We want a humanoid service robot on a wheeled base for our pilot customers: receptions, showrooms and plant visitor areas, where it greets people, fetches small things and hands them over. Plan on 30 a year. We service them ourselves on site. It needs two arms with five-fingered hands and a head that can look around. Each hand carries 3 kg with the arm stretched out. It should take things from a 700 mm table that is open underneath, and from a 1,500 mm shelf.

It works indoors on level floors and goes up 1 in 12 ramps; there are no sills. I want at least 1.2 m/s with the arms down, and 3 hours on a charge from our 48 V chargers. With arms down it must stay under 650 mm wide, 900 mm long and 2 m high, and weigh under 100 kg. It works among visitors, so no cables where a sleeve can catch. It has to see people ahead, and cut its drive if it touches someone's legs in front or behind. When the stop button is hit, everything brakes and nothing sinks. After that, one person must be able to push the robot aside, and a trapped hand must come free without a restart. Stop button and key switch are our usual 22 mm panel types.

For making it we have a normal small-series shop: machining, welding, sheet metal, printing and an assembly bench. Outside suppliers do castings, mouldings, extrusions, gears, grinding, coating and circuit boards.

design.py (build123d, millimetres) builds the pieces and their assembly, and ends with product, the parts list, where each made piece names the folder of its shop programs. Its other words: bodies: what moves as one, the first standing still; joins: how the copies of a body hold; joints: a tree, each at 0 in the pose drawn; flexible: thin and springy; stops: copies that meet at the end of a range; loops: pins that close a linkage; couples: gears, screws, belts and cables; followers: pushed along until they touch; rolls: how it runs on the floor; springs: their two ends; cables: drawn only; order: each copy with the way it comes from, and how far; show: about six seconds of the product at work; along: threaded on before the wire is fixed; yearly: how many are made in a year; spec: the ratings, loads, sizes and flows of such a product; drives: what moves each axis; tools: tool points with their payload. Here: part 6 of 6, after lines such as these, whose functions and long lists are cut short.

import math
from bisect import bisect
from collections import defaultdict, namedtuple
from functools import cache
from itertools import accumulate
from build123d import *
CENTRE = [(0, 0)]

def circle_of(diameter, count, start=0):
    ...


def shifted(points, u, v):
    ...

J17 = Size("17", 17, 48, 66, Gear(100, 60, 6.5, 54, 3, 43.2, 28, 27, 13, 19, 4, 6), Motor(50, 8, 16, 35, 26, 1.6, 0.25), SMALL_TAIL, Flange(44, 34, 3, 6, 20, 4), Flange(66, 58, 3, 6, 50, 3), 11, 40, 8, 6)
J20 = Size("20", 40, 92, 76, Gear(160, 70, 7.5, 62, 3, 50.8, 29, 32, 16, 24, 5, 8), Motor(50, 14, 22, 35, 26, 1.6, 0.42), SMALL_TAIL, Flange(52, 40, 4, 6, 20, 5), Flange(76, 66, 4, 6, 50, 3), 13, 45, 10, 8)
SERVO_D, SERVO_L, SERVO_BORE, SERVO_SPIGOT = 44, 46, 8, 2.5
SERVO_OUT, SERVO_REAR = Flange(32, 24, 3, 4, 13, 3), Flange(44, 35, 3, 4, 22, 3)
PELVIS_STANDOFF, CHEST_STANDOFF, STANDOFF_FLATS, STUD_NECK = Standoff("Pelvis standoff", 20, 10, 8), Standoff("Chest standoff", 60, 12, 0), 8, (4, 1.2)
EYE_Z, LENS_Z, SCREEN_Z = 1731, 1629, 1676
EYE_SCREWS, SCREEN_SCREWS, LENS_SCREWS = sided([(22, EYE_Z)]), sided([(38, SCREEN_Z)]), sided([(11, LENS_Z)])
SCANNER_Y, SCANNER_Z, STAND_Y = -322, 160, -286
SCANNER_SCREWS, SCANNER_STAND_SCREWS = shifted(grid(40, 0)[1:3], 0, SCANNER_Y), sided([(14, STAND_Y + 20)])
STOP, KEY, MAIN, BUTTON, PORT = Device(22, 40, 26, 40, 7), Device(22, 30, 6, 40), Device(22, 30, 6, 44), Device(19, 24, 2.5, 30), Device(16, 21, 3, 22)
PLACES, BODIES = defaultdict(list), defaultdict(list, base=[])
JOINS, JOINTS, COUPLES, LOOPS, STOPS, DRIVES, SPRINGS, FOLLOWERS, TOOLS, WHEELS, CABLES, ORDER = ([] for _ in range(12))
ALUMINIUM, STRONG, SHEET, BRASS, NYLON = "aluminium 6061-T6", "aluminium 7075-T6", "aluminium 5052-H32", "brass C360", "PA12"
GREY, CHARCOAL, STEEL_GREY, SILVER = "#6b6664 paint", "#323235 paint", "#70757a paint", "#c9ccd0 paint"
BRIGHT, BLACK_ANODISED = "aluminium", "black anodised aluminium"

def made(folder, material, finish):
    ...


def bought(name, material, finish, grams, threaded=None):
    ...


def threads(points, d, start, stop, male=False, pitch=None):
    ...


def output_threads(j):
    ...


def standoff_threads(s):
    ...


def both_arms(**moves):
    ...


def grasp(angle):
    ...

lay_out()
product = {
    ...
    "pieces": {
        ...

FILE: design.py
        "Bearing 6804 inner ring": {"bought": "BEARING 6804"},
        "Bearing 6804 outer ring": {"bought": "BEARING 6804"},
        "Medium lead bush": bought("silicone tube 4 x 5, cut to 16", "silicone", "black rubber", 0.2),
        "Medium brake disc": bought("slim spring-applied brake 0.5 N m, 48 V 5 W, 52 x 8, with counter plate, lead notch and square hub", "steel with friction lining", "blackened steel", 10),
        "Medium brake": bought("slim spring-applied brake 0.5 N m, 48 V 5 W, 52 x 8, with counter plate, lead notch and square hub", "steel", "zinc steel", 68),
        "Medium brake hub": bought("slim spring-applied brake 0.5 N m, 48 V 5 W, 52 x 8, with counter plate, lead notch and square hub", "steel", "bright steel", 8),
        "Medium wave washer": bought("wave washer 28 x 32 for bearing preload, 45 N", "spring steel", "blackened steel", 0.6) | {"flexible": True},
        "Medium shaft seal": bought("rotary shaft seal 16 x 22 x 4, without garter spring", "rubber NBR", "black rubber", 2),
        "Medium motor encoder ring": bought("magnetic code ring, absolute 14 bit, bore 20", "steel with bonded ferrite", "blackened steel", 10),
        "Medium output encoder ring": bought("magnetic code ring, absolute 14 bit, bore 16", "steel with bonded ferrite", "blackened steel", 4),
        "Medium board carrier": made("medium_board_carrier", NYLON, "black plastic"),
        "Medium driver board": made("medium_driver_board", "FR4", "green plastic"),
        "Medium joint cap": made("medium_joint_cap", NYLON, "black plastic"),
        "Pelvis standoff": bought("male-female hexagon standoff M5 x 20 + 8, 8 across flats, brass", "brass", "brass", 9, standoff_threads(PELVIS_STANDOFF)),
        "Chest standoff": bought("hexagon standoff M5 x 60, female-female, 8 across flats, brass", "brass", "brass", 25, standoff_threads(CHEST_STANDOFF)),
        "P-clip band": bought("P-clip 8 mm, band 12 wide, rubber-lined steel, M5", "zinc steel", "zinc steel", 4.9),
        "P-clip liner": bought("P-clip 8 mm, band 12 wide, rubber-lined steel, M5", "rubber", "black rubber", 0.9),
        "Joint 20 housing": made("joint_20_housing", ALUMINIUM, BLACK_ANODISED),
        "Joint 20 stator": bought("frameless torque motor 50 x 14, bore 26, 0.42 N m, 48 V 170 W", "laminated silicon steel and copper", "copper", 112),
        "Joint 20 shaft": made("joint_20_shaft", "steel C45", "bright steel"),
        "Joint 20 rotor": bought("frameless torque motor 50 x 14, bore 26, 0.42 N m, 48 V 170 W", "steel ring with neodymium magnets", "nickel", 49),
        "Bearing 6802 inner ring": {"bought": "BEARING 6802"},
        "Bearing 6802 outer ring": {"bought": "BEARING 6802"},
        "Joint 20 shield": made("joint_20_shield", ALUMINIUM, BLACK_ANODISED),
        "Small lead bush": bought("silicone tube 4 x 5, cut to 14", "silicone", "black rubber", 0.2),
        "Joint 20 circular spline": bought("strain wave reducer, short cup component set 20 with hollow wave generator, 160 to 1", "cast iron", "grey steel", 130),
        "Joint 20 wave generator": bought("strain wave reducer, short cup component set 20 with hollow wave generator, 160 to 1", "bearing steel", "bright steel", 75),
        "Joint 20 sleeve": made("joint_20_sleeve", ALUMINIUM, BRIGHT),
        "Joint 20 output ring": bought("sealed crossed roller bearing with output flange, for gear size 20", "bearing steel", "bright steel", 175, output_threads(J20)),
        "Joint 20 outer ring": bought("sealed crossed roller bearing with output flange, for gear size 20", "bearing steel", "bright steel", 110),
        "Joint 20 flexspline": bought("strain wave reducer, short cup component set 20 with hollow wave generator, 160 to 1", "alloy steel", "bright steel", 56),
        "Joint 20 cable tube": made("joint_20_cable_tube", ALUMINIUM, "hard anodised aluminium"),
        "Small brake disc": bought("slim spring-applied brake 0.5 N m, 48 V 5 W, 46 x 8, with counter plate, lead notch and square hub", "steel with friction lining", "blackened steel", 8),
        "Small brake": bought("slim spring-applied brake 0.5 N m, 48 V 5 W, 46 x 8, with counter plate, lead notch and square hub", "steel", "zinc steel", 55),
        "Small brake hub": bought("slim spring-applied brake 0.5 N m, 48 V 5 W, 46 x 8, with counter plate, lead notch and square hub", "steel", "bright steel", 5),
        "Small wave washer": bought("wave washer 20 x 24 for bearing preload, 30 N", "spring steel", "blackened steel", 0.3) | {"flexible": True},
        "Small shaft seal": bought("rotary shaft seal 11 x 17 x 4, without garter spring", "rubber NBR", "black rubber", 1.5),
        "Small motor encoder ring": bought("magnetic code ring, absolute 14 bit, bore 15", "steel with bonded ferrite", "blackened steel", 7),
        "Small output encoder ring": bought("magnetic code ring, absolute 14 bit, bore 11", "steel with bonded ferrite", "blackened steel", 2),
        "Small board carrier": made("small_board_carrier", NYLON, "black plastic"),
        "Small driver board": made("small_driver_board", "FR4", "green plastic"),
        "Joint cap": made("joint_cap", NYLON, "black plastic"),
        "Pelvis top plate": made("pelvis_top_plate", ALUMINIUM, BRIGHT),
        "Pelvis cover rear": made("pelvis_cover_rear", NYLON, GREY),
        "Pelvis cover front": made("pelvis_cover_front", NYLON, GREY),
        "Base computer": bought("fanless navigation computer with inertial sensor, radio, two CAN ports and 1000BASE-T1, 12 V 20 W", "aluminium", BLACK_ANODISED, 600),
        "Wheel driver": bought("two-channel servo driver 48 V 15 A with brake chopper, brake release input and bus terminator", "aluminium", BLACK_ANODISED, 220),
        "Converter": bought("DC converter 48 V to 12 V, 100 W", "aluminium", BLACK_ANODISED, 150),
        "Braking resistor": bought("braking resistor 10 ohm 50 W", "aluminium", BLACK_ANODISED, 50),
        "Safety relay": bought("two-channel safety relay for stop button and two contact edges, with feedback loop and timed force-guided outputs, 48 V 3 W", "plastic", "yellow plastic", 110),
        "Wiring duct": bought("self-adhesive wiring duct 25 x 25 with lid, cut to 300", "PVC", "grey plastic", 48),
        "Contactor": bought("DC contactor 50 A with mirror contact, coil 48 V 2 W with suppressor", "plastic and copper", "black plastic", 130),
        "Board spacer": bought("spacer sleeve 3.2 x 6 x 8", "nylon", "white plastic", 0.2),
        "Power board": made("power_board", "FR4", "green plastic"),
        "Scanner stand": made("scanner_stand", SHEET, BRIGHT),
        "Laser scanner": bought("2D laser scanner, 12 V 3 W", "plastic", "black plastic", 190, threads(shifted(SCANNER_SCREWS, 0, -SCANNER_Y), 3, 0, 8)),
        "Battery mat": made("battery_mat", "rubber", "black rubber"),
        "Hull front left": made("hull_front_left", NYLON, GREY),
        "Lamp lens": made("lamp_lens", "acrylic", "#f08c96 plastic"),
        "Lamp strip": bought("LED strip 12 V 1 W", "circuit board", "white plastic", 3),
        "Deck magnet": {"bought": "MAGNET 12x3"},
        "Hatch magnet": {"bought": "MAGNET 6x2"},
        "Shutter spring": made("shutter_spring", "stainless steel 304", "stainless steel"),
        "Shutter left": made("shutter_left", NYLON, "black plastic"),
        "Shutter right": made("shutter_right", NYLON, "black plastic"),
        "Hull front right": made("hull_front_right", NYLON, GREY),
        "Hull rear left": made("hull_rear_left", NYLON, GREY),
        "Hull rear right": made("hull_rear_right", NYLON, GREY),
        "Control panel": made("control_panel", NYLON, "#1b1c1e paint"),
        "Emergency stop": bought("mushroom stop switch for a 22 hole with 40 collar, latching, 2 NC, 60 V 2 A", "plastic and brass", "#d8452c plastic", 40, threads(CENTRE, STOP.hole, 0, -12, male=True, pitch=1)),
        "Panel nut 22": bought("panel nut M22 x 1", "brass", "nickel", 4, threads(CENTRE, 22, 0, -4, pitch=1)),
        "Key switch": bought("panel key switch 22 mm, 2 positions", "plastic and brass", "black plastic", 45, threads(CENTRE, KEY.hole, 0, -12, male=True, pitch=1)),
        "Main switch": bought("panel rotary switch 22 mm, on and off, 60 V DC 10 A", "plastic and brass", "black plastic", 50, threads(CENTRE, MAIN.hole, 0, -12, male=True, pitch=1)),
        "Push button": bought("panel push button 19 mm, momentary, flush", "plastic and brass", "black plastic", 20, threads(CENTRE, BUTTON.hole, 0, -12, male=True, pitch=1)),
        "Panel nut 19": bought("panel nut M19 x 1", "brass", "nickel", 4, threads(CENTRE, 19, 0, -4, pitch=1)),
        "Panel socket": bought("eight-pole data socket 16 mm with flap, for the service lead", "plastic and brass", "black plastic", 15, threads(CENTRE, PORT.hole, 0, -12, male=True, pitch=1)),
        "Charging socket": bought("keyed two-pole charging socket 16 mm with flap, 60 V 10 A", "plastic and brass", "black plastic", 15, threads(CENTRE, PORT.hole, 0, -12, male=True, pitch=1)),
        "Panel nut 16": bought("panel nut M16 x 1", "brass", "nickel", 4, threads(CENTRE, 16, 0, -4, pitch=1)),
        "Hatch": made("hatch", NYLON, GREY),
        "Battery": bought("lithium battery pack 48 V 20 Ah with protection board, thermistor and 40 A fuse", "cells in a sheet case", "#2c4a78 plastic", 6400),
        "Battery strap": made("battery_strap", SHEET, BRIGHT),
        "Wheel trim": made("wheel_trim", NYLON, GREY),
        "Deck front": made("deck_front", "steel DC01", GREY),
        "Bumper front": bought("safety contact edge, hollow profile, made to length for the front", "rubber EPDM", "#38383a rubber", 380),
        "Deck rear": made("deck_rear", "steel DC01", GREY),
        "Bumper rear": bought("safety contact edge, hollow profile, made to length for the rear", "rubber EPDM", "#38383a rubber", 380),
        "Chest floor": made("chest_floor", ALUMINIUM, BRIGHT),
        "Chest side plate": made("chest_side_plate", ALUMINIUM, BRIGHT),
        "Edge bush 20x7": bought("rubber tube 18 x 20, cut to 7", "rubber", "black rubber", 0.3),
        "Chest tray": made("chest_tray", SHEET, BRIGHT),
        "Chest computer": bought("vision computer with fan, three CAN ports and 1000BASE-T1, 48 V 50 W", "aluminium", BLACK_ANODISED, 750),
        "Chest board": made("chest_board", "FR4", "green plastic"),
        "Side insert left": made("side_insert_left", NYLON, CHARCOAL),
        "Side insert right": made("side_insert_right", NYLON, CHARCOAL),
        "Chest top plate": made("chest_top_plate", ALUMINIUM, BRIGHT),
        "Actuator case": bought("hollow servo actuator 44 x 46, strain wave 100 to 1, 6 N m, 48 V 40 W, with brake, encoders and driver", "aluminium and steel", BLACK_ANODISED, 220, threads(circle_of(SERVO_REAR.circle, 4, 45), 3, SERVO_L, SERVO_L - 8)),
        "Actuator output": bought("hollow servo actuator 44 x 46, strain wave 100 to 1, 6 N m, 48 V 40 W, with brake, encoders and driver", "steel", "bright steel", 50, threads(circle_of(SERVO_OUT.circle, 4, 45), 3, 0, 8)),
        "Belly cover front": made("belly_cover_front", NYLON, GREY),
        "Speaker": bought("full-range driver 50 x 16, 8 ohm 3 W", "steel and paper", "black plastic", 35),
        "Belly cover rear": made("belly_cover_rear", NYLON, GREY),
        "Yoke cover rear": made("yoke_cover_rear", NYLON, GREY),
        "Yoke cover front": made("yoke_cover_front", NYLON, GREY),
        "Neck sleeve": made("neck_sleeve", ALUMINIUM, BRIGHT),
        "Neck bracket": made("neck_bracket", ALUMINIUM, BRIGHT),
        "Edge bush 13x6": bought("rubber tube 11 x 13, cut to 6", "rubber", "black rubber", 0.3),
        "Head carrier": made("head_carrier", ALUMINIUM, BRIGHT),
        "Depth camera": bought("stereo depth camera with microphones, 5 V 2 W", "aluminium and glass", "black plastic", 70, threads(shifted(EYE_SCREWS, 0, -EYE_Z), 3, 0, 6)),
        "Display": bought("display module 4 inch with DisplayPort input and USB 3 hub board, 5 V 3 W", "glass and plastic", "#22303c plastic", 110, threads(shifted(SCREEN_SCREWS, 0, -SCREEN_Z), 3, 0, 6)),
        "Small camera": bought("wide-angle camera, 5 V 1 W", "aluminium and glass", "black plastic", 30, threads(shifted(LENS_SCREWS, 0, -LENS_Z), 3, 0, 6)),
        "Edge bush 13x2.5": bought("rubber tube 11 x 13, cut to 2.5", "rubber", "black rubber", 0.3),
        "Edge bush 22x3.5": bought("rubber tube 20 x 22, cut to 3.5", "rubber", "black rubber", 0.3),
        "Head cover front": made("head_cover_front", NYLON, GREY),
        "Visor": made("visor", "resin", "#1a1d24 plastic"),
        "Ear lamp": bought("LED lamp 4 mm, 5 V 0.1 W, with leads", "plastic", "green plastic", 0.5),
        "Ear ring": made("ear_ring", "acrylic", "#5fe0b0 plastic"),
        "Head cover rear": made("head_cover_rear", NYLON, GREY),
        "Shoulder bracket": made("shoulder_bracket", ALUMINIUM, BRIGHT),
        "Edge bush 20x5": bought("rubber tube 18 x 20, cut to 5", "rubber", "black rubber", 0.3),
        "Cable grip": bought("slit rubber strain relief bush 4 x 11 x 16", "rubber", "black rubber", 1),
        "Edge bush 20x6": bought("rubber tube 18 x 20, cut to 6", "rubber", "black rubber", 0.3),
        "Upper arm bracket": made("upper_arm_bracket", ALUMINIUM, BLACK_ANODISED),
        "Joint 17 housing": made("joint_17_housing", ALUMINIUM, BLACK_ANODISED),
        "Joint 17 stator": bought("frameless torque motor 50 x 8, bore 26, 0.25 N m, 48 V 130 W", "laminated silicon steel and copper", "copper", 83),
        "Joint 17 shaft": made("joint_17_shaft", "steel C45", "bright steel"),
        "Joint 17 rotor": bought("frameless torque motor 50 x 8, bore 26, 0.25 N m, 48 V 130 W", "steel ring with neodymium magnets", "nickel", 33),
        "Joint 17 shield": made("joint_17_shield", ALUMINIUM, BLACK_ANODISED),
        "Joint 17 circular spline": bought("strain wave reducer, short cup component set 17 with hollow wave generator, 100 to 1", "cast iron", "grey steel", 75),
        "Joint 17 wave generator": bought("strain wave reducer, short cup component set 17 with hollow wave generator, 100 to 1", "bearing steel", "bright steel", 50),
        "Joint 17 sleeve": made("joint_17_sleeve", ALUMINIUM, BRIGHT),
        "Joint 17 output ring": bought("sealed crossed roller bearing with output flange, for gear size 17", "bearing steel", "bright steel", 105, output_threads(J17)),
        "Joint 17 outer ring": bought("sealed crossed roller bearing with output flange, for gear size 17", "bearing steel", "bright steel", 70),
        "Joint 17 flexspline": bought("strain wave reducer, short cup component set 17 with hollow wave generator, 100 to 1", "alloy steel", "bright steel", 28),
        "Joint 17 cable tube": made("joint_17_cable_tube", ALUMINIUM, "hard anodised aluminium"),
        "Elbow bracket": made("elbow_bracket", ALUMINIUM, BLACK_ANODISED),
        "Forearm bracket": made("forearm_bracket", ALUMINIUM, BLACK_ANODISED),
        "Wrist bracket": made("wrist_bracket", ALUMINIUM, BLACK_ANODISED),
        "Edge bush 13x3.5": bought("rubber tube 11 x 13, cut to 3.5", "rubber", "black rubber", 0.3),
        "Wrist crank": made("wrist_crank", ALUMINIUM, BRIGHT),
        "Wrist yoke": made("wrist_yoke", STRONG, BLACK_ANODISED),
        "Bearing 688 inner ring": {"bought": "BEARING 688"},
        "Bearing 688 outer ring": {"bought": "BEARING 688"},
        "Wrist rod": made("wrist_rod", "stainless steel 304", "stainless steel"),
        "Rod bush": bought("wrapped composite bush 6 x 8 x 4", "steel lined with bronze and PTFE", "bronze", 0.6),
        "Needle bearing cup": bought("drawn cup needle bearing HK0808, 8 x 12 x 8", "case-hardened sheet steel", "bright steel", 1.49),
        "Needle bearing needles": bought("drawn cup needle bearing HK0808, 8 x 12 x 8", "bearing steel 100Cr6 needles in a steel cage", "bright steel", 1.22),
        "Rod screw": bought("low-head shoulder screw 6 x 4.5, M5, 12.9", "alloy steel", "blackened steel", 3, threads(CENTRE, 5, -4.5, -10.5, male=True)),
        "Wrist cheek left": made("wrist_cheek_left", ALUMINIUM, BRIGHT),
        "Palm left": made("palm_left", NYLON, STEEL_GREY),
        "Hand controller": bought("six-channel servo controller with bus terminator, 48 V in, 12 V 2 A out", "circuit board", "green plastic", 8),
        "Finger actuator": bought("micro linear servo actuator 12 x 12 x 38, stroke 15, 130 N, 12 V 3 W, self-locking", "aluminium", BLACK_ANODISED, 19),
        "Finger actuator rod": bought("micro linear servo actuator 12 x 12 x 38, stroke 15, 130 N, 12 V 3 W, self-locking", "stainless steel", "stainless steel", 4),
        "Second phalanx long": made("second_phalanx_long", NYLON, SILVER),
        "Fingertip": made("fingertip", "rubber NBR", "black rubber"),
        "Finger link": made("finger_link", "stainless steel 304", "stainless steel"),
        "First phalanx": made("first_phalanx", NYLON, SILVER),
        "Finger pad": made("finger_pad", "rubber", "black rubber"),
        "Second phalanx short": made("second_phalanx_short", NYLON, SILVER),
        "Palm lid left": made("palm_lid_left", NYLON, CHARCOAL),
        "Thumb base": made("thumb_base", NYLON, SILVER),
        "Thumb bush": made("thumb_bush", BRASS, "brass"),
        "Knuckle axle": bought("headed hinge pin 3 x 74.5 with clip groove, cut to order", "stainless steel", "stainless steel", 4.4),
        "Axle clip": {"bought": "DIN6799 2.3", "flexible": True},
        "Thumb servo": bought("micro servo 16 x 18, 0.6 N m, 12 V 2 W, self-locking", "aluminium", BLACK_ANODISED, 14),
        "Thumb servo shaft": bought("micro servo 16 x 18, 0.6 N m, 12 V 2 W, self-locking", "stainless steel", "stainless steel", 1),
        "Hand ring": made("hand_ring", ALUMINIUM, BRIGHT),
        "Hand bracket": made("hand_bracket", ALUMINIUM, BRIGHT),
        "Shoulder cover left rear": made("shoulder_cover_left_rear", NYLON, GREY),
        "Shoulder cover left front": made("shoulder_cover_left_front", NYLON, GREY),
        "Sleeve cover left rear": made("sleeve_cover_left_rear", NYLON, GREY),
        "Sleeve cover left front": made("sleeve_cover_left_front", NYLON, GREY),
        "Forearm cover left rear": made("forearm_cover_left_rear", NYLON, GREY),
        "Forearm cover left front": made("forearm_cover_left_front", NYLON, GREY),
        "Wrist cover left rear": made("wrist_cover_left_rear", NYLON, GREY),
        "Wrist cover left front": made("wrist_cover_left_front", NYLON, GREY),
        "Wrist cheek right": made("wrist_cheek_right", ALUMINIUM, BRIGHT),
        "Palm right": made("palm_right", NYLON, STEEL_GREY),
        "Palm lid right": made("palm_lid_right", NYLON, CHARCOAL),
        "Shoulder cover right rear": made("shoulder_cover_right_rear", NYLON, GREY),
        "Shoulder cover right front": made("shoulder_cover_right_front", NYLON, GREY),
        "Sleeve cover right rear": made("sleeve_cover_right_rear", NYLON, GREY),
        "Sleeve cover right front": made("sleeve_cover_right_front", NYLON, GREY),
        "Forearm cover right rear": made("forearm_cover_right_rear", NYLON, GREY),
        "Forearm cover right front": made("forearm_cover_right_front", NYLON, GREY),
        "Wrist cover right rear": made("wrist_cover_right_rear", NYLON, GREY),
        "Wrist cover right front": made("wrist_cover_right_front", NYLON, GREY),
        "Pin 2x8": bought("plain parallel pin 2 m6 x 8, stainless, ISO 2338", "stainless steel", "stainless steel", 0.2),
        "Pin 3x10": bought("plain parallel pin 3 m6 x 10, stainless, ISO 2338", "stainless steel", "stainless steel", 0.6),
        "Dowel 3x10": bought("hardened dowel pin 3 m6 x 10, steel, ISO 8734", "hardened steel", "bright steel", 0.5),
        "Dowel 3x16": bought("hardened dowel pin 3 m6 x 16, steel, ISO 8734", "hardened steel", "bright steel", 0.9),
        "Dowel 3x18": bought("hardened dowel pin 3 m6 x 18, steel, ISO 8734", "hardened steel", "bright steel", 1.0),
        "Dowel 4x14": bought("hardened dowel pin 4 m6 x 14, steel, ISO 8734", "hardened steel", "bright steel", 1.4),
        "Dowel 5x14": bought("hardened dowel pin 5 m6 x 14, steel, ISO 8734", "hardened steel", "bright steel", 2.1),
        "Dowel 5x28": bought("hardened dowel pin 5 m6 x 28, steel, ISO 8734", "hardened steel", "bright steel", 4.3),
        "Dowel 8x12": bought("hardened dowel pin 8 m6 x 12, steel, ISO 8734", "hardened steel", "bright steel", 4.7),
        "Dowel 8x18": bought("hardened dowel pin 8 m6 x 18, steel, ISO 8734", "hardened steel", "bright steel", 7.0),
        "Dowel 8x36": bought("hardened dowel pin 8 m6 x 36, steel, ISO 8734", "hardened steel", "bright steel", 14.1),
        "Screw M2.5x10": {"bought": "ISO4762 M2.5x10"},
        "Screw M2.5x20": {"bought": "ISO4762 M2.5x20"},
        "Tapping screw 2.9x9.5": {"bought": "TAPPING 2.9x9.5"},
        "Tapping screw 2.9x13": {"bought": "TAPPING 2.9x13"},
        "Screw M3x8": {"bought": "ISO4762 M3x8"},
        "Screw M3x12": {"bought": "ISO4762 M3x12"},
        "Screw M3x14": {"bought": "ISO4762 M3x14"},
        "Screw M3x16": {"bought": "ISO4762 M3x16"},
        "Pin 3x16": bought("plain parallel pin 3 m6 x 16, stainless, ISO 2338", "stainless steel", "stainless steel", 0.9),
        "Screw M3x20": {"bought": "ISO4762 M3x20"},
        "Screw M3x25": {"bought": "ISO4762 M3x25"},
        "Screw M3x40": {"bought": "ISO4762 M3x40"},
        "Screw M3x45": {"bought": "ISO4762 M3x45"},
        "Screw M4x8": {"bought": "ISO4762 M4x8"},
        "Screw M4x10": {"bought": "ISO4762 M4x10"},
        "Screw M4x12": {"bought": "ISO4762 M4x12"},
        "Button screw M4x12": {"bought": "ISO7380 M4x12"},
        "Screw M4x16": {"bought": "ISO4762 M4x16"},
        "Screw M4x20": {"bought": "ISO4762 M4x20"},
        "Screw M4x25": {"bought": "ISO4762 M4x25"},
        "Screw M4x50": {"bought": "ISO4762 M4x50"},
        "Tapping screw 4.2x16": {"bought": "TAPPING 4.2x16"},
        "Button screw M5x8": {"bought": "ISO7380 M5x8"},
        "Screw M5x10": {"bought": "ISO4762 M5x10"},
        "Hexagon screw M5x10": {"bought": "ISO4017 M5x10"},
        "Washer M5": {"bought": "ISO7089 M5"},
        "Screw M5x12": {"bought": "ISO4762 M5x12"},
        "Screw M5x20": {"bought": "ISO4762 M5x20"},
        "Screw M5x30": {"bought": "ISO4762 M5x30"},
        "Screw M5x60": {"bought": "ISO4762 M5x60"},
        "Screw M6x12": {"bought": "ISO4762 M6x12"},
        "Screw M6x16": {"bought": "ISO4762 M6x16"},
        "Screw M6x20": {"bought": "ISO4762 M6x20"},
        "Screw M6x25": {"bought": "ISO4762 M6x25"},
        "Screw M6x35": {"bought": "ISO4762 M6x35"},
        "Screw M6x40": {"bought": "ISO4762 M6x40"},
        "Screw M8x16": {"bought": "ISO4762 M8x16"},
    },
    "bodies": dict(BODIES),
    "joins": JOINS,
    "joints": JOINTS,
    "couples": COUPLES,
    "loops": LOOPS,
    "stops": STOPS,
    "springs": SPRINGS,
    "followers": FOLLOWERS,
    # Each range is that of its axis alone. The controller keeps the wrists off the pelvis and the thumbs off the fingers.
    # All six wheels stay down, whichever way the castors trail, while the weight's line meets the floor between y = -235 and 140 and within x = 150 each way.
    # The controller keeps it between y = -150 and 100 and within x = 100, slope, braking and cornering included, and drives at 0.5 m/s at most with the arms out, and at 0.05 m/s backward.
    # A tyre carries 180 N, and 155 after backing. At a friction of 0.7 both brake with 245 N, and with 190 backward; at 0.4 with 140 and 115. A 1 in 12 ramp asks 78.
    "drives": DRIVES,
    "tools": TOOLS,
    # The hub motors drive the base; the castors' turns are free.
    "rolls": {"along": [0, -1, 0], "wheels": WHEELS},
    # 48 V, 20 Ah pack with its 40 A fuse; 6 mm2 leads and 60 A plugs to the power board and the contactors. All fuses are rated for 58 V or more.
    # Charging socket: 7.5 A fuse, 1 mm2, behind a diode, so that its pins are dead.
    # Standing rail, 48 V, 4 A, behind a 7.5 A fuse and the main switch (1 mm2); with that off the contactors drop too, and the robot is dead. Its outlets, each on 0.5 mm2:
    #   converter, 3 A: 12 V 8 A for the base computer, which feeds and reads scanner, lamps, start button and service socket;
    #   the trunk's standing pair, 5 A, to the chest board's own inlet: 2 A for the vision computer, which drives the speaker, and 2 A for the release button in the back;
    #   safety relay, 3 A, with the wheels' release buttons in panel and back, either of which opens their brakes while it is held, so that the robot can be pushed.
    #   The back's has a core of its own in the trunk, to the panel's button. The base computer doesn't start the drives while that line is live.
    # While the button in the back is held, a core of its own feeds logic and brakes of the twelve built joints (1.5 A), but not their bridges, so that a trapped hand is freed with the stop pressed.
    #   A driver then opens its brake only while its code rings show the joint pushed against its load, and shuts it as soon as the joint sinks.
    # The stop buttons of chest and back lie in series with the panel's. From the chest board one channel comes down on the plus and one on the return, each in a core of the trunk, so that a short between them stops the robot too.
    # The safety relay reads both contacts of all three stop buttons, the key switch and both contact edges, and feeds the contactors' coils. It lets the drives brake on a ramp for 1.5 s at most, and then drops both,
    #   whatever the computer does; a contact edge drops them at once. Both mirror contacts lie in its feedback loop, so that a welded contactor bars the next start.
    #   At the start its own timed contacts charge the drivers for 1 s through the power board's 750 mA time-lag fuse, diode and resistor, and open again; nothing bridges a contactor after that.
    # Drive rail, 48 V, behind both contactors in series. Without it all brakes close. Its outlets:
    #   wheel driver, 15 A on 1.5 mm2 and 15 A plugs: both hub motors (4.2 A each), their brakes and encoders, and the braking resistor;
    #   pedestal, 15 A on 1.5 mm2 and 15 A plugs, over the drivers of ankle, knee and hip (12.4 A in a motor at its peak); the hip's board fuses the waist's branch (7 A on 0.75 mm2);
    #   trunk, 20 A on 2 x 2.5 mm2, plus and return in one 23 A plug at each end, to the chest board, which fuses each arm (10 A on 0.75 mm2) and the neck (3 A on 0.25 mm2).
    # The small drivers give 7.6 A at their motors' peak; the phases are soldered in (0.75 mm2, three cores of 1.55 in a bush of 4 bore), and the supply's plugs have two 5.5 A contacts a pole.
    # A holding motor draws only its losses from the rail. Raising the loaded body takes 9 A and a loaded arm 4 A; the controller slows moves so that each outlet stays under its fuse, and all under 35 A.
    # Each driver board feeds its motor's three phases and its 48 V brake, reads both code rings, and works the winding's heat out from its current. The bought actuators and the hand controller pass supply and bus on.
    # Five CAN lines at 1 Mbit/s, each a chain without stubs: wheels, and pedestal with waist, from the base computer; left arm, right arm and neck from the vision computer. Eight nodes at most take 2.1 ms of a 4 ms cycle.
    #   Each has 120 ohm on the board where it starts and at its last node: wheel driver, a plug in the waist driver's onward socket, hand controllers, neck pitch actuator.
    # A shielded pair in the trunk joins the two computers at 1 Gbit/s (1000BASE-T1), for depth images, video and sound.
    # The head's data lead (micro-coax: USB 3, DisplayPort and 5 V 3 A) runs from the vision computer to the display's hub board, which serves both cameras, the microphones and the ear lamps.
    # In the joints' bores the cables are loose, fine-stranded ETFE cores in a PTFE braid, laid straight with the joint in the middle of its range.
    # The trunk is a torsion cable for robots, rated for 360 degrees a metre each way. Through the waist it keeps its PUR sheath, which both clips grip; they are closed with the waist at 0.
    # Trunk and arm cables go through with their contacts crimped on, and the plugs' housings go on after; the pedestal's plugs pass the bores and the bells' ports. Supply and bus are drawn as one cable
    "cables": CABLES,
    "order": ORDER,
    "show": [
        {"move": {"roll": 300, "neck yaw": 25, **both_arms(arm_twist=90, elbow=45, shoulder_roll=12, forearm_twist=-90)}, "seconds": 1.2},
        {"move": {"ankle": -28, "knee": 50, "hip": -8, "neck yaw": 0, "neck pitch": 25, **both_arms(shoulder_pitch=40, elbow=55, wrist_pitch=-15, wrist_deviation=-10)}, "seconds": 1.5},
        {"move": {**grasp(55), **both_arms(shoulder_roll=4, wrist_pitch=15)}, "seconds": 0.7},
        {"move": {"ankle": 0, "knee": 0, "hip": 0, "waist": 45, "neck yaw": 20, "neck pitch": 5, **both_arms(shoulder_pitch=35, elbow=85, wrist_deviation=0)}, "seconds": 1.5},
        {"move": {**grasp(0), **both_arms(shoulder_pitch=65, elbow=35, shoulder_roll=15, wrist_pitch=0)}, "seconds": 1.1},
    ],
    "spec": {"grams": 90000, "size": [580, 774, 1792], "volts": 48, "run_hours": 3},
}
